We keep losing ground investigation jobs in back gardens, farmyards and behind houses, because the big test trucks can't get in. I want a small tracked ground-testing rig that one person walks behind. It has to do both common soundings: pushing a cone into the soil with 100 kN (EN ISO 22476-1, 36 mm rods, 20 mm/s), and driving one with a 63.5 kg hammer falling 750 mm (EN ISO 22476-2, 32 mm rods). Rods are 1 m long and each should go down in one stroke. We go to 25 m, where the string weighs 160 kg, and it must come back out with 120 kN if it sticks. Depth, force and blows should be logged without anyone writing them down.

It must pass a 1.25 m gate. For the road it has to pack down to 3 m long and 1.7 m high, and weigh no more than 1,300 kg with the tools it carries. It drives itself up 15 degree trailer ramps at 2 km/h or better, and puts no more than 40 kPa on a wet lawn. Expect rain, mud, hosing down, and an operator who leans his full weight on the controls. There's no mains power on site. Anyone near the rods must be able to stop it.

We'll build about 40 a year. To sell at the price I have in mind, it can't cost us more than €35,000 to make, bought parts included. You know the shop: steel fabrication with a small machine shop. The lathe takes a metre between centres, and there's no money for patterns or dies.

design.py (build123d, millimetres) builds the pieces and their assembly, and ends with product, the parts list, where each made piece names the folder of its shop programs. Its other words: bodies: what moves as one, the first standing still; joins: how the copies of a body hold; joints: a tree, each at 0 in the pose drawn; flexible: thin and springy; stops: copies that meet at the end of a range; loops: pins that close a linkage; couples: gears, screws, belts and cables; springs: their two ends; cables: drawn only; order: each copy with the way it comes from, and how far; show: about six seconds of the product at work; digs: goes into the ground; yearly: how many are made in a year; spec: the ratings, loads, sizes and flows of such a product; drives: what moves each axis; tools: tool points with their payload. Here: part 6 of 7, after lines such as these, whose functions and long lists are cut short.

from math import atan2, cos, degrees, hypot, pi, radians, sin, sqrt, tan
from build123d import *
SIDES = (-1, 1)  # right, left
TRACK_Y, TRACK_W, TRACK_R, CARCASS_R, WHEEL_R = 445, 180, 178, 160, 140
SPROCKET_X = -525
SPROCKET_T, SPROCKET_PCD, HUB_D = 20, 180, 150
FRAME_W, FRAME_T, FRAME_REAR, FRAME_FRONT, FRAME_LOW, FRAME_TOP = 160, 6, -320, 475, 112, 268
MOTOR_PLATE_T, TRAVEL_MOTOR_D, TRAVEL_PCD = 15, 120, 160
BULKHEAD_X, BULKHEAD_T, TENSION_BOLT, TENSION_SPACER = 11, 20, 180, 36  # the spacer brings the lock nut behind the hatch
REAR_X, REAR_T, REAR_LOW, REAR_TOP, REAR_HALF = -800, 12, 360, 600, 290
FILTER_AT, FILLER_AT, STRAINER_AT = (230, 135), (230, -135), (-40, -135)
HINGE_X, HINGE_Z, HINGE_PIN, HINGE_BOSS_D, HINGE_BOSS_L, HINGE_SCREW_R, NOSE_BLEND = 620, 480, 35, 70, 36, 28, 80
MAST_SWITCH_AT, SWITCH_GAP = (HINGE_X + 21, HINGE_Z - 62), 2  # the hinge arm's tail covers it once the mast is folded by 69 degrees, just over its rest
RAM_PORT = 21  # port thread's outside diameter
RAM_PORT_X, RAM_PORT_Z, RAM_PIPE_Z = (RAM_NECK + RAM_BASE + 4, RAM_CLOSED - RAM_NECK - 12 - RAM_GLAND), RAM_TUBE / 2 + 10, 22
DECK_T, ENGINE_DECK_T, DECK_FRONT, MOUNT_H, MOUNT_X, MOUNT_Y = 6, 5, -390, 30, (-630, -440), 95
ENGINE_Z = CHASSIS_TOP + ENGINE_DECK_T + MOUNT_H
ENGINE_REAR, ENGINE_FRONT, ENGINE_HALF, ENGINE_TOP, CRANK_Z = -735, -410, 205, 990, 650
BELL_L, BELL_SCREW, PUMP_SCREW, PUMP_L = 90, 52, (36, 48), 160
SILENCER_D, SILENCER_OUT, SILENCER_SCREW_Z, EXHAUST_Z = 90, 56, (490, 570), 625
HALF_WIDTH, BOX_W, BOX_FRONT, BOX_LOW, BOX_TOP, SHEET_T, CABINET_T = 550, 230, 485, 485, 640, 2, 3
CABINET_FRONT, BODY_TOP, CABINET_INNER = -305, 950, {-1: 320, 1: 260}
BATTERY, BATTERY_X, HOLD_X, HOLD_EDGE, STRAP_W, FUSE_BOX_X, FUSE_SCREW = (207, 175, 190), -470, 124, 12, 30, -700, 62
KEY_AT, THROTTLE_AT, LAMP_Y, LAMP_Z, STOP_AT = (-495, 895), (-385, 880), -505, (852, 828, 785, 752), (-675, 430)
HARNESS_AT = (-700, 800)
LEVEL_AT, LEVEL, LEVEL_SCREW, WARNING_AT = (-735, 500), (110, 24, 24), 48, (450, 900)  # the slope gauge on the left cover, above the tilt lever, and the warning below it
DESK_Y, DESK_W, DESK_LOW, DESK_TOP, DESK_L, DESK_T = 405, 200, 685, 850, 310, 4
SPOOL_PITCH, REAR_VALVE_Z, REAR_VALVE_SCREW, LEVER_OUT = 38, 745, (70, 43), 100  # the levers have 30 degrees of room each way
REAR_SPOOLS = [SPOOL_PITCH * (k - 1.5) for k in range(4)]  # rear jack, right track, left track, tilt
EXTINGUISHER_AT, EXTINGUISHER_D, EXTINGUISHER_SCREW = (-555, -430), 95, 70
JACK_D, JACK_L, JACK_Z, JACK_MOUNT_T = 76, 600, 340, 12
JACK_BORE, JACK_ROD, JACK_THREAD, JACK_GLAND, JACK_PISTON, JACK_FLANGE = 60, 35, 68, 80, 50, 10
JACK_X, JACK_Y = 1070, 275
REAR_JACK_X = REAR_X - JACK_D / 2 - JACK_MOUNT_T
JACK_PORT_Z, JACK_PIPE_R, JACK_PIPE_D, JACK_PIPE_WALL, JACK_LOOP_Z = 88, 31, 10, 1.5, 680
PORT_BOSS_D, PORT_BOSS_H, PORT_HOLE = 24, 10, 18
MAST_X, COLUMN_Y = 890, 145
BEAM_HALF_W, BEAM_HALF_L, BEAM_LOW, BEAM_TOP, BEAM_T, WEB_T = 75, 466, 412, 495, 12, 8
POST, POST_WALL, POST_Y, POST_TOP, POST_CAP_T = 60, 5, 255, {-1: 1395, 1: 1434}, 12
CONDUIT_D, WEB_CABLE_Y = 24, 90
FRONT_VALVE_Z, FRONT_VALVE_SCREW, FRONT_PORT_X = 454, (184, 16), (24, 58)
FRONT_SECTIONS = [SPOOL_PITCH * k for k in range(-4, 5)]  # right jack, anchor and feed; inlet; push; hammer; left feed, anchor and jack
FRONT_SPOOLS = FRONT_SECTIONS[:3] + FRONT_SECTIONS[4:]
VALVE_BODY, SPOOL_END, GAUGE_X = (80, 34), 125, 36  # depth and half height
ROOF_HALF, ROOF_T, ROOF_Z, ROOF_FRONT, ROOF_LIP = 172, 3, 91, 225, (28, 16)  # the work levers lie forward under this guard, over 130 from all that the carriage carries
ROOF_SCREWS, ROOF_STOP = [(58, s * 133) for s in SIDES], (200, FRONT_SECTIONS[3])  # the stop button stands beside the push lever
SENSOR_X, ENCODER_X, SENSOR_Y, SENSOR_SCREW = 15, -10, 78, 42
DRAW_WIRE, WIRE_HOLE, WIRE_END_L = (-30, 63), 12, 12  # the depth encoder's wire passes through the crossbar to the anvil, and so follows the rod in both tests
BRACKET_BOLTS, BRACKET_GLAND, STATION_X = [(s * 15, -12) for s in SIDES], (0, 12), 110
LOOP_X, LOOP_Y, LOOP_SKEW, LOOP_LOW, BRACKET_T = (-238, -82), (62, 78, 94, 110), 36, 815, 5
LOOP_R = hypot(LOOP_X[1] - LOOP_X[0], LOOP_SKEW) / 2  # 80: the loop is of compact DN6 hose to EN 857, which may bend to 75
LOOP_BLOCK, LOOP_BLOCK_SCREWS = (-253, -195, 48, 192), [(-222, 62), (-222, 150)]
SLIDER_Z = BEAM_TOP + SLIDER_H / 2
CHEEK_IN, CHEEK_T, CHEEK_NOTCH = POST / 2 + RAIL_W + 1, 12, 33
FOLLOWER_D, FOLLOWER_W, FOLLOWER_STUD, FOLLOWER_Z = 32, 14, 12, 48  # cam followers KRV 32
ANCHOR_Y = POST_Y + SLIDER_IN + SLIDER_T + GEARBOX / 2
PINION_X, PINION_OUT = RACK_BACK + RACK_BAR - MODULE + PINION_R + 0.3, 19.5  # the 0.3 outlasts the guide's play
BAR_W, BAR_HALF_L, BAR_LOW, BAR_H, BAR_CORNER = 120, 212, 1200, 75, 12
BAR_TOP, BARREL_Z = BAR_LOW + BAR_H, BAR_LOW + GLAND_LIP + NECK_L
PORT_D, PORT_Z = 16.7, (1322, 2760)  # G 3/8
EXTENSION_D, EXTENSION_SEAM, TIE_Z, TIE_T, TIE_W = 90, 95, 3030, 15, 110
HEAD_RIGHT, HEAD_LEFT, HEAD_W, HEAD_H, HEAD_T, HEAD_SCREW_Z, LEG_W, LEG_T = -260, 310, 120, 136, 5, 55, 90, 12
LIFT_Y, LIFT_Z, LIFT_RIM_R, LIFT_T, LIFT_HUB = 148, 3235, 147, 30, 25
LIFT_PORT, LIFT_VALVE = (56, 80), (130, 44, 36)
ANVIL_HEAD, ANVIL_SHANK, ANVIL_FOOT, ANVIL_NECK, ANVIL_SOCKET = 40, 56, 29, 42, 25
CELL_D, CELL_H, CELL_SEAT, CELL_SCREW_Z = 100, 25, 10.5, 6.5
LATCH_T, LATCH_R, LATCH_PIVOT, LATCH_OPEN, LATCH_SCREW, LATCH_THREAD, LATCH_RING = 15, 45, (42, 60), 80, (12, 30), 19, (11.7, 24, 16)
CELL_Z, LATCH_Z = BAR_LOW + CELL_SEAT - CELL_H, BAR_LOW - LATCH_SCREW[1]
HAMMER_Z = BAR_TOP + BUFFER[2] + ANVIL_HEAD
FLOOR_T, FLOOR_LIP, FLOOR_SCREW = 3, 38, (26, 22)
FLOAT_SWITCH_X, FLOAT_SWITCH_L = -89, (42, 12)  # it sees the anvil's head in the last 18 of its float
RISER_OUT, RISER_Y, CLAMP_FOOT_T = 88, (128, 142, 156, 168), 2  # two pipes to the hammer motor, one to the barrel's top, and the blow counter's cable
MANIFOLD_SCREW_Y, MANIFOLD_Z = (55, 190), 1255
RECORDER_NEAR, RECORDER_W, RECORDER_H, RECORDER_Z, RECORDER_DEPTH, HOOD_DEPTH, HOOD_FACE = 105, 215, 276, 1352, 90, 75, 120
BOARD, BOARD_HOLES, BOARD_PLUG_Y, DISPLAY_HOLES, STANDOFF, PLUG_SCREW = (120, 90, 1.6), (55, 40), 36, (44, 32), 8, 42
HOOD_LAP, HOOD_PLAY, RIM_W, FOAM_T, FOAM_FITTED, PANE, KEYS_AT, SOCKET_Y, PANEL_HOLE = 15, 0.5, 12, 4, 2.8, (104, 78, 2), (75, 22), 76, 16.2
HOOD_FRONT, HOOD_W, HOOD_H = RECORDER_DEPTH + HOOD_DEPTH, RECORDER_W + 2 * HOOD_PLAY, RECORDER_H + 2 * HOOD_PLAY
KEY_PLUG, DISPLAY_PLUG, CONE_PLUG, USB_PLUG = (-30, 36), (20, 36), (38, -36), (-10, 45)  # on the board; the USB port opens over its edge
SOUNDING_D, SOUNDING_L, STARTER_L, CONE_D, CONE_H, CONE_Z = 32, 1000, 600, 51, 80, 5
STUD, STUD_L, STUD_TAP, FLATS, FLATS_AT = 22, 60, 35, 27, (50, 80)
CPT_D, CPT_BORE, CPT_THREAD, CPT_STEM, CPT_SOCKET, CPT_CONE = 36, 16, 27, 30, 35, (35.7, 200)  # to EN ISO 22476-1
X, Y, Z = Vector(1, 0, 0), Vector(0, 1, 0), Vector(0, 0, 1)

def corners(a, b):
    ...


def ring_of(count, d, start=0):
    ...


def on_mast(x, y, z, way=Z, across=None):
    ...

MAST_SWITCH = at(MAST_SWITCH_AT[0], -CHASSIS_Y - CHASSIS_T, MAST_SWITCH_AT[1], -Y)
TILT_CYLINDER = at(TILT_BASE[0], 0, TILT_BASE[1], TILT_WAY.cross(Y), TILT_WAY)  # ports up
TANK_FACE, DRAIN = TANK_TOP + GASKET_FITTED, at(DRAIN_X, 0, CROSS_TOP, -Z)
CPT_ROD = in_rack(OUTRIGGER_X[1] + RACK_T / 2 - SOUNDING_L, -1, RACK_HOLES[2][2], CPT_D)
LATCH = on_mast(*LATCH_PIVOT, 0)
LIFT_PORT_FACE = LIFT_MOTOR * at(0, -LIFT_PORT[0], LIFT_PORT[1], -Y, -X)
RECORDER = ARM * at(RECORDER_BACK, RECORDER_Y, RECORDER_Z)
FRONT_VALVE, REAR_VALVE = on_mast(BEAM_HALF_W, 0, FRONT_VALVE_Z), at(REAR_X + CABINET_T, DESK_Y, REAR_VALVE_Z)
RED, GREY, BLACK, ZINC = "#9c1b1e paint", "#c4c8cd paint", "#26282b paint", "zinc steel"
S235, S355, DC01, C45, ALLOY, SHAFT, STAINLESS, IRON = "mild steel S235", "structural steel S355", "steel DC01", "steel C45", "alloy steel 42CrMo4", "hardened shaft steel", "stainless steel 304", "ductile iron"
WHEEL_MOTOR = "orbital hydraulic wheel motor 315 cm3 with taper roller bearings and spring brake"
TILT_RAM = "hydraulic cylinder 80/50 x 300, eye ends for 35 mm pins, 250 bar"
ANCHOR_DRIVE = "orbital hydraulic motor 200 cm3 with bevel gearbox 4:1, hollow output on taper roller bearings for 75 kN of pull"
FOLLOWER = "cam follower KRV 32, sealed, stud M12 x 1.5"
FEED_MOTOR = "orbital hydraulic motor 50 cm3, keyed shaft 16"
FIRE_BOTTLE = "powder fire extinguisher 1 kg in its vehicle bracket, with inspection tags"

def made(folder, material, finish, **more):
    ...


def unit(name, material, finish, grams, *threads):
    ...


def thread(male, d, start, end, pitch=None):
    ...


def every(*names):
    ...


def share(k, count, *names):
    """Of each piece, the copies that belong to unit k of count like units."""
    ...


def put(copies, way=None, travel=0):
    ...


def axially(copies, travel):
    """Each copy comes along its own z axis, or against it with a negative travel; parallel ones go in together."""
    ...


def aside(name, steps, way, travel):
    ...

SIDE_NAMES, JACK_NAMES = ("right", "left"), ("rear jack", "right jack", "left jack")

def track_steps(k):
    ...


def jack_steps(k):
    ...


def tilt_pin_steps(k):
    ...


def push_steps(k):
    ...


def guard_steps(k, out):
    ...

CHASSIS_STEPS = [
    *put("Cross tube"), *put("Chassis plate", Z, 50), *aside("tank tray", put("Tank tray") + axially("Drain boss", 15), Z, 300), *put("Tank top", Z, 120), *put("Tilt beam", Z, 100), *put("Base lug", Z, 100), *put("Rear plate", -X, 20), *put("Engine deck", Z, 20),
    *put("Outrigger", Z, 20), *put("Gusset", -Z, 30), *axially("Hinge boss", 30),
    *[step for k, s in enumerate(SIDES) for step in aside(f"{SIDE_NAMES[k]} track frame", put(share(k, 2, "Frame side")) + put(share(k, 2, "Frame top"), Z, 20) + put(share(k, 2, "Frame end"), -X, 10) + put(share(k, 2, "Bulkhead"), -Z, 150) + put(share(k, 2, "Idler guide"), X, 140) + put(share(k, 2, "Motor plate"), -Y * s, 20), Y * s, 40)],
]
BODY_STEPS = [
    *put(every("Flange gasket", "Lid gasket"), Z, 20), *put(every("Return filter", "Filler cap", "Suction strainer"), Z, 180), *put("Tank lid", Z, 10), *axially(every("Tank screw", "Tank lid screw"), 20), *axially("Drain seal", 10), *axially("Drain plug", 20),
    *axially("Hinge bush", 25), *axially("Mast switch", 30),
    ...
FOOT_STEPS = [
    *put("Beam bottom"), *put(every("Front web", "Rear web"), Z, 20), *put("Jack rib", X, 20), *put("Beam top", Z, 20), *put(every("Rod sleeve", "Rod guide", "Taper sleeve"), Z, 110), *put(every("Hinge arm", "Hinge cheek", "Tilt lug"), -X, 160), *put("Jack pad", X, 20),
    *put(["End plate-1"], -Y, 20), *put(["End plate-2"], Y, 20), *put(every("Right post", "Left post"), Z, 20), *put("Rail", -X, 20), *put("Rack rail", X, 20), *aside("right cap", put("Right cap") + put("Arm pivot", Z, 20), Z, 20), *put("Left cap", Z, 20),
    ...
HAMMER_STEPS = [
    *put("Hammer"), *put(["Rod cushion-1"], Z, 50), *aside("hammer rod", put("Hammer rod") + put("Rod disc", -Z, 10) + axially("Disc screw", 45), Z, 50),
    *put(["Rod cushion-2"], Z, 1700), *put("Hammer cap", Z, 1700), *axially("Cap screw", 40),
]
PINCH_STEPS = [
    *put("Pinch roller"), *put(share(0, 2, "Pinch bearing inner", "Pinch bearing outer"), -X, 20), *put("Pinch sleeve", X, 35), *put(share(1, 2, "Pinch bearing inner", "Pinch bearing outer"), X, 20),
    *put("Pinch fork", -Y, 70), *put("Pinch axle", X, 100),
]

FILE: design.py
CARRIAGE_STEPS = [
    *put("Crossbar"), *put("Barrel neck", Z, 80), *put("Barrel", Z, 20), *put("Barrel cap", Z, 40), *push_steps(0), *push_steps(1),
    *put("Load cell", -Z, 35), *axially("Cell screw", 15), *put("Anvil buffer", Z, 20),
    {"group": "anvil", "steps": put("Anvil") + axially("Wire end", 15)}, {"put": ["@anvil"], "path": [[0, 0, 155], [150, 0, 0]]},
    {"put": every("Push latch"), "turn": {"at": LATCH.position, "axis": Z, "angle": LATCH_OPEN}, "from": X, "travel": 60}, *put("Latch ring", X, 40), *axially("Latch screw", 50), *put("Manifold", -X, 20), *axially("Manifold screw", 65), *axially("Port elbow", 15),
    *aside("hammer", HAMMER_STEPS, X, 150), *put("Guide rod", Z, 480), *put("Stop collar", Z, 100), *axially("Collar screw", 15), *put("Column extension", Z, 25),
    *aside("head", put("Tie plate") + put(every("Plain leg", "Wheel leg"), Z, 20) + put("Spring wall", Z, 130) + put("Head", -X, 130) + put("Head strip", X, 20) + put("Rod bush", -Z, 25), Z, 340),
    *axially("Tie bolt", 510), *axially("Guide screw", 300), *put("Lift wheel", Z, 300), *put(every("Lift motor", "Lift shaft"), -X, 90), *axially("Lift motor screw", 35), *axially("Lift valve", 20), *axially("Lift washer", 60), *axially("Lift wheel bolt", 70),
    {"group": "pinch roller", "steps": PINCH_STEPS},
    {"put": ["@pinch roller"], "path": [[0, -1.8, 0], [130, 0, 0]]},
    *put("Spring seat", Z, 120), *aside("pinch spring", put("Pinch spring") + axially("Spring guide", -70), Z, 100), *axially("Pinch bolt", 190), *axially("Preload screw", 90), *axially("Pinch lock screw", 20),
    *put("Head front", X, 20), *axially("Head screw", 20), *axially("Blow counter", 20), *axially("End cover", 10), *axially("End screw", 15),
    *[step for k, s in enumerate(SIDES) for step in guard_steps(k, X * s)], *put(share(0, 2, "Guard lug"), -Y, 50), *put(share(1, 2, "Guard lug"), Y, 50), *put("Pipe clamp", -X, 60), *axially("Guard screw", 20), *axially("Float switch", 50),
]
DEPTH = RECORDER.x_axis.direction
HOOD_STEPS = [
    *put("Hood"), *put("Hood side", -DEPTH, 110), *axially("Display standoff", -20), *put("Hood rim", -DEPTH, 30), *axially("Toggle catch", 10), *put("Display", -DEPTH, 90), *axially("Display screw", 10),
    *put("Pane", DEPTH, 10), *axially("Recorder key", 35), *axially(every("Recorder nut")[:4], 35), *put("Hood gasket", -DEPTH, 30),
]
RECORDER_STEPS = [
    *put("Swing arm"), *put("Carrier", DEPTH, 20),
    *aside("recorder case", put("Recorder shell") + axially("Board standoff", -20) + axially("Plug nut", 10) + put("Recorder side", DEPTH, 100) + put("Case rim", DEPTH, 10), DEPTH, 20), *axially("Carrier screw", 15),
    *put("Recorder board", DEPTH, 90), *axially("Board screw", 10), *put("Recorder plug", -Z, 20), *axially("Plug screw", 15), *put(every("Cone socket", "USB socket"), -Z, 25), {"put": every("Recorder nut")[4:], "path": [Z * 25, DEPTH * 70]},
    *aside("hood", HOOD_STEPS, DEPTH, 40), *axially("Toggle latch", 15), *axially("Toggle screw", 10),
]
ORDER = [
    *CHASSIS_STEPS, *track_steps(0), *track_steps(1), *jack_steps(0), *put(every("Tilt barrel", "Tilt rod"), Z, 90), *tilt_pin_steps(0), *axially(every("Holding valve", "Ram elbow"), 20), *BODY_STEPS,
    *aside("mast foot", FOOT_STEPS, X, 200), *axially("Hinge pin", 75), *axially(every("Hinge screw", "Grease nipple"), 25),
    *tilt_pin_steps(1),
    *aside("carriage", CARRIAGE_STEPS, Z, 950), *axially("Rod screw", 180),
    *aside("loop bracket", put("Loop bracket") + put("Loop block", -Z, 20) + axially("Loop block screw", 20), Z, 30), *axially("Bracket bolt", 20), *put("Stop station", Z, 20), *axially("Station screw", 15),
    *jack_steps(1), *jack_steps(2), *axially("Thrust washer", 50), *aside("recorder", RECORDER_STEPS, Z, 50), *axially("Arm spring", 25), *axially("Arm washer", 25), *axially("Arm nut", 20), *axially("Cable gland", 15),
]

# ---------------------------------------------------------------- hoses, pipes and wires


def cable(d, finish, *way):
    """Runs straight from corner to corner of its way and bends at 3.3 d, or at r where a corner is (x, y, z, r). A body's name holds for the corners after it."""
    bodies, points, radii = [], [], []
    for item in way:
        if isinstance(item, str):
            body = item
        else:
            x, y, z, r, *_ = *item, 3.3 * d
            bodies.append(body)
            points.append(Vector(x, y, z))
            radii.append(r)
    legs = [(b - a).normalized() for a, b in zip(points, points[1:])]
    through = [[bodies[0], points[0], legs[0]]]
    for body, point, r, before, after in zip(bodies[1:], points[1:], radii[1:], legs, legs[1:]):
        back = r * tan(radians(before.get_angle(after)) / 2)
        through += [[body, point - before * back, before], [body, point + after * back, after]]
    through.append([bodies[-1], points[-1], legs[-1]])
    return {"d": d, "finish": finish, "through": [now for now, last in zip(through, [None] + through) if not last or (now[1] - last[1]).length > 1 or now is through[-1]]}


def hose(*way, d=11):
    return cable(d, "black rubber", *way)


def pipe(*way):
    return cable(10, ZINC, *way)


def wire(d, *way, finish="black plastic"):
    return cable(d, finish, *way)


def ahead(place, *offsets):
    return [(place * Pos(*offset)).position for offset in offsets]


LANES = (298, 276)  # down the gap between the left cabinet's wall and the rod box
LANE_Z = 500  # along the body, over the outriggers
LOOP_TOP, MANIFOLD_LOW, MANIFOLD_TOP, RISER_X = POST_TOP[1] - 50, MANIFOLD_Z - 48, MANIFOLD_Z + 14, MAST_X - RISER_OUT
STATION_CABLE_Z, BOARD_FACE = POST_TOP[1] + BRACKET_T + 52, SHEET_T + STANDOFF + BOARD[2]
FIXED_LEG, MOVING_LEG = (MAST_X + x for x in LOOP_X)
LOOP_PIPES = [(FIXED_LEG + 23 + x, 172 + y) for x, y in corners(7, 7)]  # they rise beside the loop to its block
SIGNAL_Y = (123, 129, 135)

def from_rear_valve(spool, row, down_to):
    y, z, x = DESK_Y + REAR_SPOOLS[spool], REAR_VALVE_Z + 22 * SIDES[row], -650 + 18 * spool
    return "chassis", (REAR_X + CABINET_T + 102, y, z), (x, y, z), (x, LANES[row], z - 45), (x, LANES[row], down_to)


def over_rear_valve(y, x, lane, down_to):
    return "chassis", (-730, y, REAR_VALVE_Z + 55), (-730, y, 865), (x, lane, 865), (x, lane, down_to)


def from_front_valve(section, row, level=None):
    x, y = MAST_X + BEAM_HALF_W + FRONT_PORT_X[row], FRONT_SECTIONS[section]
    return "mast", (x, y, FRONT_VALVE_Z - 44), (x, y, level or 366 - 16 * row)


def anchor_loop(k, spool, row):
    """Under the hinge, back in a loop between the housings that gives the head its stroke, and forward to the head."""
    s, y, level, top = SIDES[k], SIDES[k] * (244 + 13 * (2 * spool + row)), 366 - 16 * row, 665 + 13 * row
    head = f"{SIDE_NAMES[k]} anchor head"
    if spool:
        x = 690 + 26 * row
        end = head, (x, s * 262, top), (x, s * 262, SLIDER_Z), (x, s * (ANCHOR_Y - 45), SLIDER_Z)
    else:
        x, port_y, over = MAST_X + PINION_X, s * (335 + 22 * row), 645 + 13 * row
        end = head, (760, s * 318, over), (915, s * 318, over), (x, port_y, over), (x, port_y, SLIDER_Z + 28)
    return hose(*from_front_valve(4 + s * (2 + spool), row), (790, y, level), "chassis", (450, y, level + 10), (450, y, 545), (230, y, 545), (230, y, top), *end)


def signal(k, *start):
    """From the carriage through the hanging loop to the junction box."""
    y, shift = SIGNAL_Y[k], SIGNAL_Y[k] - SIGNAL_Y[1]
    out = y + LOOP_SKEW
    return wire(5, "carriage", *start, (MOVING_LEG, out, 1100), (MOVING_LEG, out, LOOP_LOW, LOOP_R), (FIXED_LEG, y, LOOP_LOW, LOOP_R), "mast", (FIXED_LEG, y, 1365), (712, out, 1365), (712, out, FRONT_VALVE_Z),
                (790, WEB_CABLE_Y + shift, FRONT_VALVE_Z), (835, WEB_CABLE_Y + shift, FRONT_VALVE_Z), (845, -30, FRONT_VALVE_Z + shift), (MAST_X + SENSOR_X - 6, shift - SENSOR_Y, FRONT_VALVE_Z + shift), (MAST_X + SENSOR_X - 6, shift - SENSOR_Y, BEAM_TOP))


def from_fuse_box(x, z, y):
    return "chassis", (HARNESS_AT[0] + x, y, BOX_TOP + 75), (HARNESS_AT[0] + x, y, HARNESS_AT[1] + z), (HARNESS_AT[0] + x, -275 + x, HARNESS_AT[1] + z)


def left_cabinet(x, z, *end):
    """From the fuse box, wide of the exhaust and behind the engine, into the left cabinet."""
    return wire(5, *from_fuse_box(x - 8, z, -372), (-765 + x, -300, 700), (-765 + x, -300, 465 + z), (-765 + x, 235, 465 + z), (-765 + x, 235, 700), (HARNESS_AT[0] + x, 232, HARNESS_AT[1] + z), (HARNESS_AT[0] + x, 295, HARNESS_AT[1] + z), *end)


# Oil: tank > strainer > two pump sections, 14 L/min each, relief 210 bar, 10 kW > rear valve (a section to each track; tilt, rear jack).
#   From there one section goes on to the front valve (jacks, anchors, push, hammer), the other through the cooler; both return through the filter.
HOSES = [
    hose("chassis", (*STRAINER_AT, TANK_FACE + 44), (*STRAINER_AT, 600), (-272, -170, CRANK_Z), (-272, -50, CRANK_Z), d=28),
    *[hose(*over_rear_valve(335 + 25 * k, -520 + 30 * k, 290, 560 + 25 * k), (x, 130 + 20 * k, CRANK_Z), (x, 50, CRANK_Z), d=16) for k, x in enumerate((-272, -196))],
    hose(*over_rear_valve(385, -455, LANES[0], LANE_Z), (330, LANES[0], LANE_Z), (440, 150, LANE_Z), (500, -60, HINGE_Z), "mast", (700, -60, HINGE_Z), (780, -60, 335), *from_front_valve(3, 0, 335)[:0:-1], d=16),
    hose(*from_front_valve(3, 1, 316), (780, -85, 316), (700, -85, HINGE_Z), "chassis", (470, -85, HINGE_Z - 10), (390, FILTER_AT[1], 470), (FILTER_AT[0] + 35, FILTER_AT[1], 470), d=16),
    hose("chassis", (-730, 416, REAR_VALVE_Z + 55), (-730, 416, 865), (-660, 500, 865), (BATTERY_X - BATTERY[0] / 2, 500, 865), d=16),
    hose("chassis", (-385, 470, 665), (-385, LANES[1], 665), (-385, LANES[1], LANE_Z), (60, LANES[1], LANE_Z), (FILTER_AT[0], LANES[1], 470), (FILTER_AT[0], FILTER_AT[1] + 35, 470), d=16),
    *[hose(*from_rear_valve(0, row, 300 + 15 * row), (REAR_JACK_X - 9 + 18 * row, 60, 300 + 15 * row), (REAR_JACK_X - 9 + 18 * row, 60, JACK_Z + JACK_PORT_Z - 24)) for row in (0, 1)],
    *[hose(*from_rear_valve(1, row, 282 + 15 * row), (-632, -LANES[row], 282 + 15 * row), (SPROCKET_X, -LANES[row], 282 + 15 * row), (SPROCKET_X, -LANES[row], TRACK_R + TRAVEL_MOTOR_D / 2)) for row in (0, 1)],
    *[hose(*from_rear_valve(2, row, 400), (SPROCKET_X, LANES[row], 300), (SPROCKET_X, LANES[row], TRACK_R + TRAVEL_MOTOR_D / 2)) for row in (0, 1)],
    *[hose(*from_rear_valve(3, row, LANE_Z), (-500, 249 - 14 * row, LANE_Z), (-130 - 60 * row, 249 - 14 * row, LANE_Z), "tilt barrel", *ahead(TILT_CYLINDER, *[(RAM_PORT_X[0] + 22 - 34 * row, y, RAM_PORT_Z + RAM_PIPE_Z) for y in (110, 25)])) for row in (0, 1)],
    pipe("tilt barrel", *ahead(TILT_CYLINDER, *[(x, 0, RAM_PORT_Z + RAM_PIPE_Z) for x in (RAM_PORT_X[0] + 40, RAM_PORT_X[1] - 14)])),
    *[hose(*from_front_valve(4 + 4 * s, row), (JACK_X + 56 + 16 * row, s * 200, 366 - 16 * row), (JACK_X + 56 + 16 * row, s * JACK_Y, 366 - 16 * row), (JACK_X + 56 + 16 * row, s * JACK_Y, JACK_Z + JACK_PORT_Z - 24)) for s in SIDES for row in (0, 1)],
    *[anchor_loop(k, spool, row) for k in (0, 1) for spool in (0, 1) for row in (0, 1)],
    *[pipe(*from_front_valve(4 + k // 2, k % 2), (x, y, 366 - 16 * (k % 2)), (x, y, LOOP_TOP)) for k, (x, y) in enumerate(LOOP_PIPES)],
    *[hose("mast", (FIXED_LEG, y, LOOP_TOP), "carriage", (FIXED_LEG, y, LOOP_LOW, LOOP_R), (MOVING_LEG, y + LOOP_SKEW, LOOP_LOW, LOOP_R), (MOVING_LEG, y + LOOP_SKEW, MANIFOLD_LOW), d=14) for y in LOOP_Y],
    pipe("carriage", (MAST_X - 66, COLUMN_Y, MANIFOLD_TOP), (MAST_X - 66, COLUMN_Y, PORT_Z[0] - 12)),
    pipe("carriage", (RISER_X, RISER_Y[2], MANIFOLD_TOP), (RISER_X, RISER_Y[2], PORT_Z[1] - 110), (MAST_X - 60, COLUMN_Y, PORT_Z[1] - 50), (MAST_X - 60, COLUMN_Y, PORT_Z[1] - 13)),
    pipe("carriage", (792, 40, 1218), (792, 0, 1218), (792, -78, 1188), (985, -78, 1188), (MAST_X + 66, -COLUMN_Y, 1280), (MAST_X + 66, -COLUMN_Y, PORT_Z[0] - 12)),
    pipe("carriage", (806, 40, 1218), (806, 15, 1218), (806, -66, 1188), (985, -66, 1188), (MAST_X + 66, -118, 1300), (MAST_X + 66, -118, PORT_Z[1] - 110), (MAST_X + 60, -COLUMN_Y, PORT_Z[1] - 50), (MAST_X + 60, -COLUMN_Y, PORT_Z[1] - 13)),
    *[pipe("carriage", (RISER_X, y, MANIFOLD_TOP), (RISER_X, y, PORT_Z[1])) for y in RISER_Y[:2]],
    *[hose("carriage", (RISER_X, y, PORT_Z[1]), (RISER_X, y, 2830, 100), *[(*point, 100) for point in ahead(LIFT_PORT_FACE, (x, 0, 200), (x, 0, LIFT_VALVE[2]))]) for y, x in zip(RISER_Y, (-30, 30))],
]

# 12 V from the battery (45 Ah) and the engine's alternator (16 A), through the isolator and the 30 A main fuse.
#   starter 150 A for seconds: 25 mm2 from the isolator, return by the earth strap; ignition, charging and oil switch: the engine's harness, switched by the key
#   cooler fan 7 A, dump valve coil 1.5 A and track lock coil 1.5 A: a relay each in the fuse box; pilot lamps 0.02 A each
#   stop circuit: the two stop buttons and the stop station in series hold the relay of the dump valve and the ignition; opened, the oil goes to the tank and the engine stops
#   travel interlock: the mast switch, 0.2 A, holds the relay of the track lock coil; the track spools get oil only while the mast is folded by 69 degrees or more
#   recorder 0.3 A: mast harness > junction box > plug > board, which makes 5 V, 0.15 A for the display, the depth encoder and the load cell, and passes 12 V to the blow counter, the float switch and the CPT cone
#   its four keys start and end a sounding, zero depth and load, choose static or dynamic, and mark a rod change; the cone reports by RS-485, and the log leaves by USB
#   in a dynamic test the float switch stops the count before the anvil lands on its buffer, and the display asks for the carriage to be lowered
#   all motors and rams are worked by the hand levers; the wheel motors' brakes open with their oil, and load-holding valves hold the rams
WIRES = [
    wire(9, "chassis", (BATTERY_X - 78, -375, 848), (BATTERY_X - 78, -375, 895), (-670, -420, 895), (-670, -420, BOX_TOP + 75), finish="red plastic"),
    wire(9, "chassis", (BATTERY_X + 78, -375, 848), (BATTERY_X + 78, -375, 890), (-520, -345, 915), (-692, -400, 915), (-692, -400, 808), (-692, -275, 808), (-520, -275, 620), (-520, -125, 620)),
    wire(9, *from_fuse_box(8, -4, -400), (-560, -260, 640), (-560, -155, 640), (-560, -155, CRANK_Z - 57), finish="red plastic"),
    wire(6, *from_fuse_box(-3, 12, -420)[:-1], (HARNESS_AT[0] - 3, -ENGINE_HALF, HARNESS_AT[1] + 12)),
    wire(7, "chassis", (REAR_X + 45, *KEY_AT), (-722, *KEY_AT), (-722, KEY_AT[0], BOX_TOP + 75)),
    *[wire(3, "chassis", (REAR_X + 28, LAMP_Y, z), (-731 - 4 * k, LAMP_Y, z), (-731 - 4 * k, LAMP_Y + 12, BOX_TOP + 75)) for k, z in enumerate(LAMP_Z)],
    wire(5, "chassis", (REAR_X + 30, *THROTTLE_AT), (-735, *THROTTLE_AT), (-735, -350, HARNESS_AT[1] - 12), *[(HARNESS_AT[0] + 7, y, HARNESS_AT[1] - 12) for y in (-350, -ENGINE_HALF)]),  # the throttle's Bowden cable
    left_cabinet(-3, 5, (-700, 295, 890), (STOP_AT[0], STOP_AT[1], 882), (*STOP_AT, BODY_TOP - 47)),
    left_cabinet(3, 5, (-690, 305, 885), (-752, 400, 890), (-752, 470, 890), (-752, 470, REAR_VALVE_Z + 105)),
    left_cabinet(7, 0, (-680, 305, 895), (-700, 516, 895), (-737, 516, 850), (-737, 516, REAR_VALVE_Z + 18)),
    wire(4, *from_fuse_box(-10, -9, -405), (-670, -300, LANE_Z + 9), (180, -300, LANE_Z + 9), (300, -229, LANE_Z + 9), (480, -229, LANE_Z + 9), (480, -229, MAST_SWITCH_AT[1]), *ahead(MAST_SWITCH, (-30, 0, 30), (0, 0, 30), (0, 0, 12))),
    left_cabinet(0, -2, (-560, 360, 800), (BATTERY_X, 360, 765), (BATTERY_X, 400, 765)),
    wire(8, *from_fuse_box(-1, -10, -390), (-660, -300, LANE_Z), (275, -300, LANE_Z), (470, -120, LANE_Z), "mast", (720, -110, FRONT_VALVE_Z), (780, -WEB_CABLE_Y, FRONT_VALVE_Z), (840, -WEB_CABLE_Y, FRONT_VALVE_Z),
         (MAST_X + SENSOR_X, -SENSOR_Y - 6, FRONT_VALVE_Z), (MAST_X + SENSOR_X, -SENSOR_Y - 6, BEAM_TOP)),
    wire(5, "mast", (MAST_X + ENCODER_X, SENSOR_Y, BEAM_TOP), (MAST_X + ENCODER_X, SENSOR_Y, 462), (MAST_X + 50, 0, 462), (MAST_X + SENSOR_X + 2, 6 - SENSOR_Y, 462), (MAST_X + SENSOR_X + 2, 6 - SENSOR_Y, BEAM_TOP)),
    signal(0, (MAST_X - CELL_D / 2, 0, CELL_Z + 6), (MAST_X - 70, 0, CELL_Z + 6), (MAST_X - 70, 40, BAR_LOW - 40), (MAST_X - 66, SIGNAL_Y[0] + LOOP_SKEW, BAR_LOW - 40)),  # load cell
    signal(1, (MAST_X + FLOAT_SWITCH_X, 0, BAR_TOP - FLOOR_T - FLOAT_SWITCH_L[1]), (MAST_X + FLOAT_SWITCH_X, 0, 1240), (770, 36, 1246), (770, 178, 1255), (770, 178, 1180)),  # float switch
    signal(2, (MAST_X + 13, HEAD_LEFT + 30, LIFT_Z), (MAST_X + 13, HEAD_LEFT + 56, LIFT_Z), (MAST_X - 20, HEAD_LEFT + 30, LIFT_Z - 110), (MAST_X - 62, 185, TIE_Z - 40), (RISER_X, RISER_Y[3], PORT_Z[1] - 100), (RISER_X, RISER_Y[3], 1320), (776, 200, 1280), (776, 190, 1180)),  # blow counter
    wire(6.5, "recorder", *ahead(RECORDER, (RECORDER_DEPTH / 2, 0, -RECORDER_H / 2 - 84), (RECORDER_DEPTH / 2, 0, -340)), "mast", (1080, -352, 930), (1018, -305, 930), (1018, -250, 1000), (1028, -225, 1100), (1028, -225, 1530), (MAST_X, -POST_Y, 1530),
         (MAST_X, -POST_Y, 445), (MAST_X + 52, -170, 445), (MAST_X + 52, -120, 445), (MAST_X + SENSOR_X + 6, -SENSOR_Y, 445), (MAST_X + SENSOR_X + 6, -SENSOR_Y, BEAM_TOP)),
    wire(5, "mast", (MAST_X + STATION_X - 48, POST_Y, STATION_CABLE_Z), (MAST_X + 40, POST_Y, STATION_CABLE_Z), (MAST_X, POST_Y + BRACKET_GLAND[1], STATION_CABLE_Z), (MAST_X, POST_Y + BRACKET_GLAND[1], 1300), (MAST_X, POST_Y, 1200), (MAST_X, POST_Y, 435),
         (MAST_X + 52, 170, 435), (MAST_X + 52, -30, 435), (MAST_X + SENSOR_X - 1, -SENSOR_Y, 435), (MAST_X + SENSOR_X - 1, -SENSOR_Y, BEAM_TOP)),  # stop station
    wire(5, "mast", *ahead(FRONT_VALVE, (*ROOF_STOP, ROOF_Z - 47), (*ROOF_STOP, 24), (160, ROOF_STOP[1], 24), (140, ROOF_STOP[1], 80), (88, ROOF_STOP[1], 80), (88, -ROOF_HALF - 14, 80), (50, -ROOF_HALF - 14, 80), (0, -SENSOR_Y, 80),
                           (SENSOR_X + 32 - BEAM_HALF_W, -SENSOR_Y, 80))),  # the stop button at the work levers
    *[wire(2, "recorder", *ahead(RECORDER, (HOOD_FRONT - 30, y, z), (60, y, z), (40, KEY_PLUG[0] + y / 25, KEY_PLUG[1]), (BOARD_FACE, KEY_PLUG[0] + y / 25, KEY_PLUG[1]))) for y, z in corners(*KEYS_AT)],
    wire(4, "recorder", *ahead(RECORDER, (RECORDER_DEPTH / 2, -SOCKET_Y, 20 - RECORDER_H / 2), (RECORDER_DEPTH / 2, -SOCKET_Y, -85), (RECORDER_DEPTH / 2, *CONE_PLUG), (BOARD_FACE, *CONE_PLUG))),
    wire(4, "recorder", *ahead(RECORDER, (RECORDER_DEPTH / 2, SOCKET_Y, 20 - RECORDER_H / 2), (RECORDER_DEPTH / 2, SOCKET_Y, 100), (BOARD_FACE + 4, USB_PLUG[0], 100), (BOARD_FACE + 4, *USB_PLUG))),
    wire(5, "chassis", *ahead(CPT_ROD, (0, 0, CPT_STEM), (0, (5 - CPT_BORE) / 2, SOUNDING_L + CPT_STEM))),
    wire(5, "recorder", *ahead(RECORDER, (RECORDER_DEPTH / 2, 0, 10 - RECORDER_H / 2), (RECORDER_DEPTH / 2, 0, -BOARD_PLUG_Y), (BOARD_FACE, 0, -BOARD_PLUG_Y))),
    wire(3, "recorder", *ahead(RECORDER, (BOARD_FACE, *DISPLAY_PLUG), (HOOD_FRONT - 70, *DISPLAY_PLUG), (HOOD_FRONT - 25, 0, 28), (HOOD_FRONT - SHEET_T - STANDOFF - 1.6, 0, 28))),
    cable(1, "steel", "mast", on_mast(*DRAW_WIRE, BEAM_TOP + 72).position, "anvil", on_mast(*DRAW_WIRE, HAMMER_Z - ANVIL_HEAD - WIRE_END_L).position),  # the encoder's draw wire
]
CABLES = HOSES + WIRES

product = {
    "name": "Tracked static and dynamic penetrometer",
    "yearly": 40,
    "pieces": {
        "Chassis plate": made("chassis_plate", S355, RED),
        "Cross tube": made("cross_tube", S355, RED),
        "Tilt beam": made("tilt_beam", S355, RED),
        "Base lug": made("base_lug", S355, RED),
        "Outrigger": made("outrigger", S355, RED),
        "Gusset": made("gusset", S355, RED),
        "Rear plate": made("rear_plate", S355, RED),
        "Engine deck": made("engine_deck", S355, RED),
        "Tank tray": made("tank_tray", S235, RED),
        "Tank top": made("tank_top", S235, RED),
        "Hinge boss": made("hinge_boss", S355, RED),
        "Return filter": unit("tank-top return filter 25 micron, 40 L/min", "aluminium", "aluminium", 900),
        "Filler cap": unit("filler and breather with dipstick", "PA6", "black plastic", 250),
        "Suction strainer": unit("tank-top suction strainer G 3/4", "steel", ZINC, 600),
        "Tank screw": {"bought": "ISO4762 M6x16"},
        "Flange gasket": made("flange_gasket", "rubber NBR", "black rubber"),
        "Tank lid": made("tank_lid", S235, ZINC),
        "Lid gasket": made("lid_gasket", "rubber NBR", "black rubber"),
        "Tank lid screw": {"bought": "ISO4762 M6x16"},
        "Drain boss": made("jack_port", S355, RED, threads=[thread(False, 14, (0, 0, -4), (0, 0, PORT_BOSS_H), 1.5)]),
        "Drain seal": unit("copper sealing ring DIN 7603 A 14 x 20 x 1.5", "copper", "copper", 2),
        "Drain plug": unit("screw plug DIN908 M14x1.5, steel, hexagon socket 6", "steel", ZINC, 18, thread(True, 14, (0, 0, 0), (0, 0, -12), 1.5)),
        "Frame side": made("frame_side", S235, RED),
        "Frame top": made("frame_top", S235, RED),
        "Frame end": made("frame_end", S235, RED),
        "Motor plate": made("motor_plate", S355, RED),
        "Bulkhead": made("bulkhead", S355, RED, threads=[thread(False, 20, (0, 0, 0), (0, 0, BULKHEAD_T))]),
        "Idler guide": made("idler_guide", S355, RED),
        "Hatch": made("hatch", STAINLESS, "stainless steel"),
        "Hatch screw": {"bought": "ISO4017 M6x8"},
        "Tension bolt": {"bought": "ISO4017 M20x180"},
        "Tension nut": {"bought": "ISO4032 M20"},
        "Tension spacer": made("tension_spacer", S235, ZINC),
        "Plunger": made("plunger", C45, ZINC),
        "Track spring": made("track_spring", "spring steel", "blackened steel"),
        "Fork back": made("fork_back", S355, BLACK),
        "Fork leg": made("fork_leg", S355, BLACK),
        "Fork screw": {"bought": "ISO10642 M8x20"},
        "Idler hub": made("idler_hub", S355, BLACK),
        "Idler disc": made("idler_disc", S355, BLACK),
        "Roller": made("roller", C45, ZINC),
        "Axle": made("axle", ALLOY, "blackened steel"),
        "Axle bolt": {"bought": "ISO4017 M12x25"},
        "Axle shim": unit("steel shim washer 13 x 35 x 1.5, chosen from a set of 0.5 to 2.5", "steel", ZINC, 10),
        "Idler stop screw": {"bought": "ISO4017 M8x12"},
        "Wheel bearing inner": {"bought": "BEARING 6205"},
        "Wheel bearing outer": {"bought": "BEARING 6205"},
        "Wheel seal": unit("radial shaft seal with dust lip DIN 3760 AS 35 x 52 x 7", "rubber NBR", "black rubber", 13),
        "Roller spacer": made("roller_spacer", STAINLESS, "stainless steel"),
        "Idler spacer": made("idler_spacer", STAINLESS, "stainless steel"),
        "Travel motor": unit(WHEEL_MOTOR, "cast iron", BLACK, 13000, *[thread(False, 10, (x, y, -FRAME_W / 2), (x, y, 16 - FRAME_W / 2)) for x, y in ring_of(6, TRAVEL_PCD)]),
        "Travel hub": unit(WHEEL_MOTOR, "cast iron", BLACK, 8000, *[thread(False, 10, (x, y, -10), (x, y, -28)) for x, y in ring_of(6, SPROCKET_PCD)]),
        "Travel motor bolt": {"bought": "ISO4017 M10x30"},
        "Sprocket": made("sprocket", "wear steel 450 HB", "grey paint"),
        "Sprocket screw": {"bought": "ISO4762 M10x35"},
        "Track": unit("rubber track 180 x 72 x 39, with steel cords and cores", "rubber", "#2b2b2d rubber", 27000),
        "Engine": unit("air-cooled V-twin petrol engine 480 cc, 12 kW, with tank, 12 V starter and 16 A alternator", "aluminium", BLACK, 42000, *[thread(False, 8, (ENGINE_FRONT, y, z), (ENGINE_FRONT - 18, y, z)) for y, z in corners(BELL_SCREW, BELL_SCREW)],
                       *[thread(False, 8, (x, s * MOUNT_Y, ENGINE_Z - CRANK_Z), (x, s * MOUNT_Y, ENGINE_Z - CRANK_Z + 18)) for x in MOUNT_X for s in SIDES]),
        "Engine mount": unit("buffer mount 50 x 30 M8, stud and tapped hole", "steel and rubber", "black rubber", 130, thread(False, 8, (0, 0, 0), (0, 0, 13)), thread(True, 8, (0, 0, MOUNT_H), (0, 0, MOUNT_H + 14))),
        "Mount bolt": {"bought": "ISO4017 M8x16"},
        "Coupling": unit("jaw coupling 56, keyed bores 25 and 18", "steel", "steel", 800),
        "Bell housing": unit("bell housing, engine flange to group 2 pump", "aluminium", "aluminium", 1300, *[thread(False, 8, (x, y, BELL_L), (x, y, BELL_L - 15)) for x, y in corners(*PUMP_SCREW)]),
        "Bell screw": {"bought": "ISO4762 M8x25"},
        "Pump": unit("tandem hydraulic gear pump 2 x 5 cm3, 250 bar", "aluminium", "aluminium", 5200),
        "Pump screw": {"bought": "ISO4762 M8x25"},
        "Silencer": unit("exhaust silencer 90 x 250 with foot", "steel", "blackened steel", 2200, *[thread(False, 8, (SILENCER_OUT, 0, z), (SILENCER_OUT - 16, 0, z)) for z in SILENCER_SCREW_Z]),
        "Silencer bolt": {"bought": "ISO4017 M8x25"},
        "Exhaust bellows": {**unit("stainless exhaust bellows 32 x 100, two plies of 0.3, with slit cuffs", "stainless steel", "stainless steel", 160), "flexible": True},
        "Exhaust clip": unit("stainless worm-drive hose clip DIN 3017, 25 to 40, band 12", "stainless steel", "stainless steel", 22),
        "Exhaust cage": made("cage", STAINLESS, "stainless steel"),
        "Cage top": made("cage_top", STAINLESS, "stainless steel"),
        "Cage screw": {"bought": "ISO7380 M6x12"},
        "Rod box": made("rod_box", S235, RED),
        "Box deck": made("box_deck", S235, RED),
        "End frame": made("end_frame", S235, RED),
        "Rear lid": made("rear_lid", STAINLESS, "stainless steel"),
        "Rear knob": unit("star knob 32, M6x12 stud, DIN 6336", "PA6", "black plastic", 14, thread(True, 6, (0, 0, 0), (0, 0, -12))),
        "Front lid": made("front_lid", STAINLESS, "stainless steel"),
        "Lid nut": {"bought": "CLINCH M6"},
        "Front knob": unit("star knob 32, M6x12 stud, DIN 6336", "PA6", "black plastic", 14, thread(True, 6, (0, 0, 0), (0, 0, -12))),
        "Lid grip": unit("stainless hooded pull 110 x 56", "stainless steel", "stainless steel", 120),
        "Grip screw": {"bought": "ISO7380 M4x6"},
        "Rod rack": made("rod_rack", "aluminium 6061-T6", "aluminium"),
        "Rod rack screw": {"bought": "ISO7380 M8x16"},
        "Housing bolt": {"bought": "ISO4762 M8x20"},
        "Sounding rod": made("sounding_rod", ALLOY, "blackened steel", threads=[thread(False, STUD, (0, 0, z), (0, 0, z + STUD_TAP)) for z in (0, SOUNDING_L - STUD_TAP)]),
        "Rod stud": unit("threaded stud DIN 976 M22 x 60, grade 10.9", "alloy steel", "blackened steel", 150, thread(True, STUD, (0, 0, 0), (0, 0, STUD_L))),
        "CPT rod": unit("hollow CPT push rod 36 x 16 x 1000, M27 x 3 socket and stem", "alloy steel", "blackened steel", 6400, thread(False, CPT_THREAD, (0, 0, 0), (0, 0, CPT_SOCKET)), thread(True, CPT_THREAD, (0, 0, SOUNDING_L), (0, 0, SOUNDING_L + CPT_STEM))),
        "CPT cone": unit("electric CPT cone 10 cm2, 60 degrees, with friction sleeve, 100 kN, 12 V, RS-485, with lead and M12 plug", "stainless steel", "stainless steel", 1200, thread(True, CPT_THREAD, (0, 0, CPT_CONE[1]), (0, 0, CPT_CONE[1] + CPT_STEM))),
        "Push head": made("push_head", ALLOY, "blackened steel", threads=[thread(False, CPT_THREAD, (0, 0, 0), (0, 0, CPT_SOCKET))]),
        "Rod puller": unit("ball-cone rod puller for 32 mm rods, 120 kN, M22 stem", "alloy steel", "blackened steel", 3000),
        "Anchor extension": unit("earth anchor extension 32 x 750, socket 48, 75 kN", "alloy steel", ZINC, 5300),
        "Anchor cradle": made("cradle", S235, RED),
        "Anchor": unit("helical earth anchor 200 x 400, shaft 32, socket 48, 75 kN", "alloy steel", ZINC, 4500),
        "Socket pin": unit("flush double ball detent pin 14 x 45, hardened, 180 kN double shear", "alloy steel", ZINC, 53),
        "Anchor wedge": unit("toothed anchor wedge for 32 mm shafts, taper 1:5, 75 kN a pair", "alloy steel", "blackened steel", 330),
        "Right cabinet": made("right_cabinet", S235, RED),
        "Left cabinet": made("left_cabinet", S235, RED),
        "Right cover": made("right_cover", S235, RED),
        "Left cover": made("left_cover", S235, RED),
        "Cover screw": {"bought": "ISO7380 M6x10"},
        "Lip screw": {"bought": "ISO7380 M6x10"},
        "Cover nut": {"bought": "CLINCH M6"},
        "Lip nut": {"bought": "CLINCH M6"},
        "Deck nut": {"bought": "CLINCH M6"},
        "Wedge side": made("wedge_side", S235, RED),
        "Wedge front": made("wedge_front", S235, RED),
        "Lid strap": made("lid_strap", S235, RED),
        "Tread plate": unit("aluminium tread plate 3/4.5, cut and drilled to size", "aluminium", "aluminium", 1500),
        "Tread knob": unit("star knob 32, M6x12 stud, DIN 6336", "PA6", "black plastic", 14, thread(True, 6, (0, 0, 0), (0, 0, -12))),
        "Desk top": made("desk_top", STAINLESS, "stainless steel"),
        "Desk cheek": made("desk_cheek", STAINLESS, "stainless steel"),
        "Rear valve": unit("hydraulic valve bank, 4 spools, with 210 bar relief, 12 V dump valve and 12 V lock valve on the track spools", "cast iron", BLACK, 9800, *[thread(False, 8, (0, y, z), (16, y, z)) for y, z in corners(*REAR_VALVE_SCREW)],
                           *[thread(False, 8, (-LEVER_OUT, y, 17), (-LEVER_OUT, y, 3)) for y in REAR_SPOOLS]),
        "Rear valve bolt": {"bought": "ISO4762 M8x20"},
        "Drive lever": unit("valve lever M8 with knob", "steel", "black plastic", 70, thread(True, 8, (0, 0, 0), (0, 0, -11))),
        "Oil cooler": unit("oil cooler 2 kW with fan 12 V 80 W", "aluminium", BLACK, 4200),
        "Battery": unit("sealed AGM starter battery 12 V 45 Ah", "PP", "black plastic", 11500),
        "Battery tray": made("battery_tray", S235, ZINC),
        "Battery strap": made("battery_strap", S235, ZINC),
        "Battery screw": {"bought": "ISO7380 M6x16"},
        "Fuse box": unit("fuse and relay box 12 V with isolator, 30 A main fuse and hour meter", "PA6", "black plastic", 700),
        "Cabinet screw": {"bought": "ISO7380 M6x12"},
        "Key switch": unit("ignition key switch 22 mm, 12 V 30 A", "zinc", "chrome", 90, thread(True, 22, (0, 0, 0), (0, 0, -20), 1.5)),
        "Stop button": unit("emergency stop button 22 mm, 40 mm head, twist release, 2 NC", "PA6", "red plastic", 60, thread(True, 22, (0, 0, 0), (0, 0, -20), 1.5)),
        "Switch nut": unit("panel nut M22 x 1.5", "brass", "nickel", 8, thread(False, 22, (0, 0, 0), (0, 0, 4), 1.5)),
        "Lamp": unit("pilot lamp 12 mm, LED 12 V", "brass", "chrome", 12, thread(True, 12, (0, 0, 0), (0, 0, -16), 1)),
        "Throttle knob": unit("twist-lock hand throttle M12 x 1, for a Bowden cable", "steel", "black plastic", 60, thread(True, 12, (0, 0, 0), (0, 0, -16), 1)),
        "Lamp nut": unit("panel nut M12 x 1", "brass", "nickel", 4, thread(False, 12, (0, 0, 0), (0, 0, 4), 1)),
        "Grommet": unit("rubber grommet for a 44 mm hole, 3 mm panel", "rubber", "black rubber", 10),
        "Extinguisher": unit(FIRE_BOTTLE, "steel", "#d0402f paint", 2300, *[thread(False, 6, (58, 0, s * EXTINGUISHER_SCREW), (46, 0, s * EXTINGUISHER_SCREW)) for s in SIDES]),
        "Extinguisher screw": {"bought": "ISO7380 M6x12"},
        "Extinguisher tags": unit(FIRE_BOTTLE, "PP", "white plastic", 25),
        "Slope gauge": unit("curved-tube slope gauge, 20 degrees each way, read from above", "aluminium", BLACK, 120, *[thread(False, 4, (s * LEVEL_SCREW, 0, 0), (s * LEVEL_SCREW, 0, 6)) for s in SIDES]),
        "Slope gauge screw": {"bought": "ISO7380 M4x6"},
        "Slope warning": unit("engraved self-adhesive warning plate 100 x 50: on a slope, face uphill before raising the mast", "PC", "yellow plastic", 9),
        "Rest bar": made("rest_bar", S355, ZINC),
        "Rest bar screw": {"bought": "ISO4762 M8x16"},
        "Rest socket": made("rest_socket", S235, ZINC),
        "Rest post": made("rest_post", S235, ZINC),
        "Rest boss": made("rest_boss", S235, ZINC),
        "Rest knob": unit("star knob 40, M8x16 stud, DIN 6336", "PA6", "black plastic", 29, thread(True, 8, (0, 0, 0), (0, 0, -16))),
        "Rest plate": made("rest_plate", S235, ZINC),
        "Rest pad": made("rest_pad", "rubber NR", "black rubber"),
        "Jack barrel": made("jack_barrel", S355, RED, threads=[thread(False, JACK_THREAD, (0, 0, 0), (0, 0, 26), 2)]),
        "Jack cap": made("jack_cap", S355, RED),
        "Jack port": made("jack_port", S355, RED, threads=[thread(False, 14, (0, 0, -4), (0, 0, PORT_BOSS_H), 1.5)]),
        "Jack mount": made("jack_mount", S355, RED),
        "Jack bolt": {"bought": "ISO4762 M12x25"},
        "Jack gland": made("jack_gland", IRON, RED, threads=[thread(True, JACK_THREAD, (0, 0, 4), (0, 0, 24), 2)]),
        "Jack rod seal": unit("U-cup rod seal 35 x 45 x 7, 400 bar", "TPU", "blue plastic", 4),
        "Jack wiper": unit("wiper seal 35 x 43 x 5/7", "rubber NBR", "black rubber", 3),
        "Jack O-ring": {"bought": "ORING 56x4"},
        "Jack piston": made("jack_piston", IRON, "cast iron"),
        "Jack piston seal": unit("double-acting piston seal 60 x 48 x 9", "rubber NBR", "black rubber", 11),
        "Jack piston O-ring": {"bought": "ORING 35x3"},
        "Jack piston screw": {"bought": "ISO4762 M16x60"},
        "Jack rod": made("jack_rod", SHAFT, "chrome"),
        "Jack foot": made("jack_foot", S355, ZINC),
        "Foot ring": {**unit("round wire snap ring DIN 7993 B 35", "spring steel", "blackened steel", 4), "flexible": True},
        "Check valve": unit("double pilot-operated check valve, 350 bar, with hollow bolt M14 x 1.5", "steel", ZINC, 900, thread(True, 14, (0, 0, 0), (-12, 0, 0), 1.5)),
        "Pipe fitting": unit("cutting-ring stud fitting 10 L, M14 x 1.5", "steel", ZINC, 55, thread(True, 14, (0, 0, 0), (0, 0, -12), 1.5)),
        "Jack pipe": made("jack_pipe", STAINLESS, "stainless steel"),
        "Jack clip": {**unit("stainless band clip with a loop, 76 and 10", "stainless steel", "stainless steel", 16), "flexible": True},
        "Hinge pin": made("hinge_pin", ALLOY, ZINC),
        "Hinge screw": {"bought": "ISO4762 M8x16"},
        "Grease nipple": unit("grease nipple DIN 71412 A M6", "steel", ZINC, 3, thread(True, 6, (0, 0, 0), (0, 0, -5.5))),
        "Hinge bush": made("hinge_bush", "phosphor bronze", "bronze"),
        "Mast switch": unit("inductive proximity sensor M12 x 1, 4 mm, 12 V PNP, short body", "brass", "nickel", 25, thread(True, 12, (0, 0, 0), (0, 0, -12), 1)),
        "Tilt barrel": unit(TILT_RAM, "steel", RED, 14200, *[thread(False, RAM_PORT, (x, 0, RAM_PORT_Z), (x, 0, RAM_PORT_Z - 12), 1.814) for x in RAM_PORT_X]),
        "Tilt rod": unit(TILT_RAM, "steel", "chrome", 9400),
        "Holding valve": unit("double load-holding valve with hollow bolt G 1/2, set to 230 bar", "steel", ZINC, 1200, thread(True, RAM_PORT, (0, 0, 0), (0, 0, -11), 1.814)),
        "Ram elbow": unit("cutting-ring banjo fitting 10 L, G 1/2", "steel", ZINC, 170, thread(True, RAM_PORT, (0, 0, 0), (0, 0, -11), 1.814)),
        "Tilt pin": made("tilt_pin", ALLOY, ZINC),
        "Tilt washer": unit("large washer DIN 440 R M12", "steel", ZINC, 43),
        "Tilt bolt": {"bought": "ISO4017 M12x20"},
        "Beam bottom": made("beam_bottom", S355, ZINC),
        "Beam top": made("beam_top", S355, ZINC),
        "Front web": made("front_web", S355, ZINC),
        "Rear web": made("rear_web", S355, ZINC),
        "End plate": made("end_plate", S355, ZINC),
        "Hinge arm": made("hinge_arm", S355, ZINC),
        "Hinge cheek": made("hinge_cheek", S355, ZINC),
        "Tilt lug": made("tilt_lug", S355, ZINC),
        "Jack pad": made("jack_pad", S355, ZINC),
        "Jack rib": made("jack_rib", S355, ZINC),
        "Rod sleeve": made("rod_sleeve", S355, ZINC),
        "Taper sleeve": made("taper_sleeve", S355, ZINC),
        "Rod guide": made("rod_guide", S355, ZINC),
        "Rod wiper": made("rod_wiper", "rubber NBR", "black rubber"),
        "Clamp jaw": made("jaw", "wear steel 450 HB", "blackened steel"),
        "Jaw spacer": made("jaw_spacer", S235, ZINC),
        "Jaw pin": unit("slotted spring pin ISO 8752 16 x 70", "spring steel", "blackened steel", 66),
        "Right post": made("right_post", S355, ZINC),
        "Left post": made("left_post", S355, ZINC),
        "Rail": made("rail", S355, ZINC),
        "Rack rail": made("rack_rail", S355, ZINC),

        "Cable gland": unit("cable gland M12 x 1.5, for cables of 3 to 6.5", "PA6", "black plastic", 4, thread(True, 12, (0, 0, 0), (0, 0, -8), 1.5)),
        "Cable bush": unit("push-in cable bush for a 24 mm hole, 8 mm plate", "PA6", "black plastic", 2),
        "Right cap": made("right_cap", S355, ZINC),
        "Left cap": made("left_cap", S355, ZINC),
        "Rack": unit("gear rack module 2.5, 25 x 25 x 850, drilled", "steel", ZINC, 3750),
        "Rack screw": {"bought": "ISO4762 M6x25"},
        "Stop screw": {"bought": "ISO4762 M8x16"},
        "Stop spacer": unit("steel spacer 8.4 x 13 x 10", "steel", ZINC, 6),
        "Loop bracket": made("loop_bracket", S235, ZINC),
        "Bracket bolt": {"bought": "ISO4017 M8x16"},
        "Loop block": unit("hydraulic bulkhead block, 4 ways G 1/4", "aluminium", "aluminium", 1200, *[thread(False, 8, (x, y, 0), (x, y, -16)) for x, y in LOOP_BLOCK_SCREWS]),
        "Loop block screw": {"bought": "ISO7380 M8x16"},
        "Front valve": unit("hydraulic valve bank, 8 spools, with relief and flow valves, and port reliefs of 100 bar on the feeds and 135 bar on the anchors", "cast iron", "grey paint", 13000, *[thread(False, 8, (SPOOL_END, y, 0), (SPOOL_END - 14, y, 0)) for y in FRONT_SPOOLS],
                            *[thread(False, 8, (x, y, VALVE_BODY[1]), (x, y, VALVE_BODY[1] - 14)) for x, y in ROOF_SCREWS], thread(False, 13.2, *[(GAUGE_X, FRONT_SECTIONS[3], VALVE_BODY[1] - z) for z in (0, 13)], 1.337)),
        "Front valve bolt": {"bought": "ISO4762 M8x20"},
        "Work lever": unit("valve lever M8 with knob", "steel", "black plastic", 70, thread(True, 8, (0, 0, 0), (0, 0, -11))),
        "Lever guard": made("lever_guard", S235, ZINC),
        "Lever guard screw": {"bought": "ISO7380 M8x16"},
        "Pressure gauge": unit("glycerine pressure gauge 63, 0 to 315 bar, G1/4 at the back", "stainless steel", "stainless steel", 200, thread(True, 13.2, (0, 0, 0), (0, 0, -11), 1.337)),
        "Stop station": unit("emergency stop station, 2 NC, with cable gland", "PC", "yellow plastic", 180),
        "Station screw": {"bought": "ISO7380 M6x10"},
        "Junction box": unit("junction box IP65 with 16 terminals", "PC", "grey plastic", 150),
        "Depth encoder": unit("draw-wire encoder 2000 mm, 5 V", "aluminium", BLACK, 400),
        "Sensor screw": {"bought": "ISO7380 M6x12"},
        "Cone": made("cone", ALLOY, "blackened steel", threads=[thread(True, STUD, (0, 0, CONE_H + 5), (0, 0, CONE_H + 32))]),
        "Starter rod": made("starter_rod", ALLOY, "blackened steel", threads=[thread(False, STUD, (0, 0, 0), (0, 0, STUD_TAP))]),
        "Slider plate": made("slider_plate", S355, ZINC),
        "Slider cheek": made("slider_cheek", S355, ZINC),
        "Follower stud": unit(FOLLOWER, "steel", "steel", 48, thread(True, FOLLOWER_STUD, (0, 0, -CHEEK_T), (0, 0, -25), 1.5)),
        "Follower ring": unit(FOLLOWER, "steel", "steel", 58),
        "Follower nut": {"bought": "ISO4035 M12x1.5"},
        "Edge screw": unit("brass set screw ISO 4026 M10 x 20", "brass", "brass", 10, thread(True, 10, (0, 0, 0), (0, 0, -19))),
        "Edge nut": {"bought": "ISO4035 M10"},
        "Anchor drive": unit(ANCHOR_DRIVE, "cast iron", "#8d9096 paint", 17000),
        "Anchor spindle": unit(ANCHOR_DRIVE, "steel", "steel", 4500),
        "Drive pin": unit("headed detent pin 14 x 66, hardened, 180 kN double shear", "alloy steel", ZINC, 105),
        "Gearbox screw": {"bought": "ISO4762 M10x150"},
        "Feed motor": unit(FEED_MOTOR, "cast iron", BLACK, 2100),
        "Feed shaft": unit(FEED_MOTOR, "steel", "steel", 150),
        "Feed screw": {"bought": "ISO4762 M8x20"},
        "Pinion": unit("spur gear module 2.5, 22 teeth, keyed bore 16", "steel", ZINC, 420),
        "Piston rod": made("piston_rod", SHAFT, "chrome"),
        "Rod screw": {"bought": "ISO4762 M20x80"},
        "Piston": made("piston", IRON, "cast iron"),
        "Piston seal": unit("double-acting piston seal 80 x 68 x 9 with back-up rings, 400 bar", "rubber NBR", "black rubber", 15),
        "Guide ring": unit("split piston guide ring 80 x 75 x 9.7", "TPU", "brown plastic", 7),
        "Piston O-ring": {"bought": "ORING 45x3"},
        "Piston screw": {"bought": "ISO4762 M20x120"},
        "Crossbar": made("crossbar", S355, GREY),
        "Barrel neck": made("barrel_neck", S355, RED),
        "Barrel": made("barrel", S355, RED),
        "Barrel cap": made("barrel_cap", S355, RED),
        "Gland": made("gland", IRON, "cast iron"),
        "Rod seal": unit("U-cup rod seal 45 x 55 x 7, 400 bar", "TPU", "blue plastic", 5),
        "Wiper": unit("wiper seal 45 x 53 x 5/7", "rubber NBR", "black rubber", 4),
        "Gland O-ring": {"bought": "ORING 76x4"},
        "Retainer": made("retainer", S355, ZINC),
        "Retainer bolt": {"bought": "ISO4017 M12x35"},
        "Port elbow": unit("cutting-ring elbow fitting 10 L, taper thread R 3/8", "steel", ZINC, 95, thread(True, PORT_D, (0, 0, 3), (0, 0, -9), 1.337)),
        "Manifold": unit("hydraulic manifold with load-holding and flow valves, and reliefs of 150 bar for pushing and 129 bar for pulling", "steel", ZINC, 3200),
        "Manifold screw": {"bought": "ISO4762 M8x60"},
        "Load cell": unit("ring load cell 150 kN, 100 x 58 x 25, 350 ohm bridge", "stainless steel", "stainless steel", 850),
        "Cell screw": {"bought": "ISO4026 M6x8"},
        "Anvil": made("anvil", ALLOY, "blackened steel"),
        "Wire end": unit("swaged wire terminal with M5 stud", "stainless steel", "stainless steel", 3, thread(True, 5, (0, 0, 0), (0, 0, -8))),
        "Float switch": unit("inductive proximity sensor M12 x 1, side-sensing, 6 mm, 12 V PNP", "brass", "nickel", 35, thread(True, 12, (0, 0, 0), (0, 0, -12), 1)),
        "Anvil buffer": unit("polyurethane buffer ring 120 x 60 x 15, 90 Shore A", "TPU", "#c8641e plastic", 150),
        "Push latch": made("latch", "wear steel 450 HB", "blackened steel"),
        "Latch screw": unit("shoulder screw 12 x 30, M10, ISO 7379, 12.9", "alloy steel", "blackened steel", 49, thread(True, 10, (0, 0, -3), (0, 0, -16))),
        "Latch ring": unit("rubber spring 24 x 12 x 16, 70 Shore A", "rubber", "black rubber", 7),
        "Hammer": made("hammer", C45, ZINC),
        "Hammer rod": made("hammer_rod", SHAFT, "chrome"),
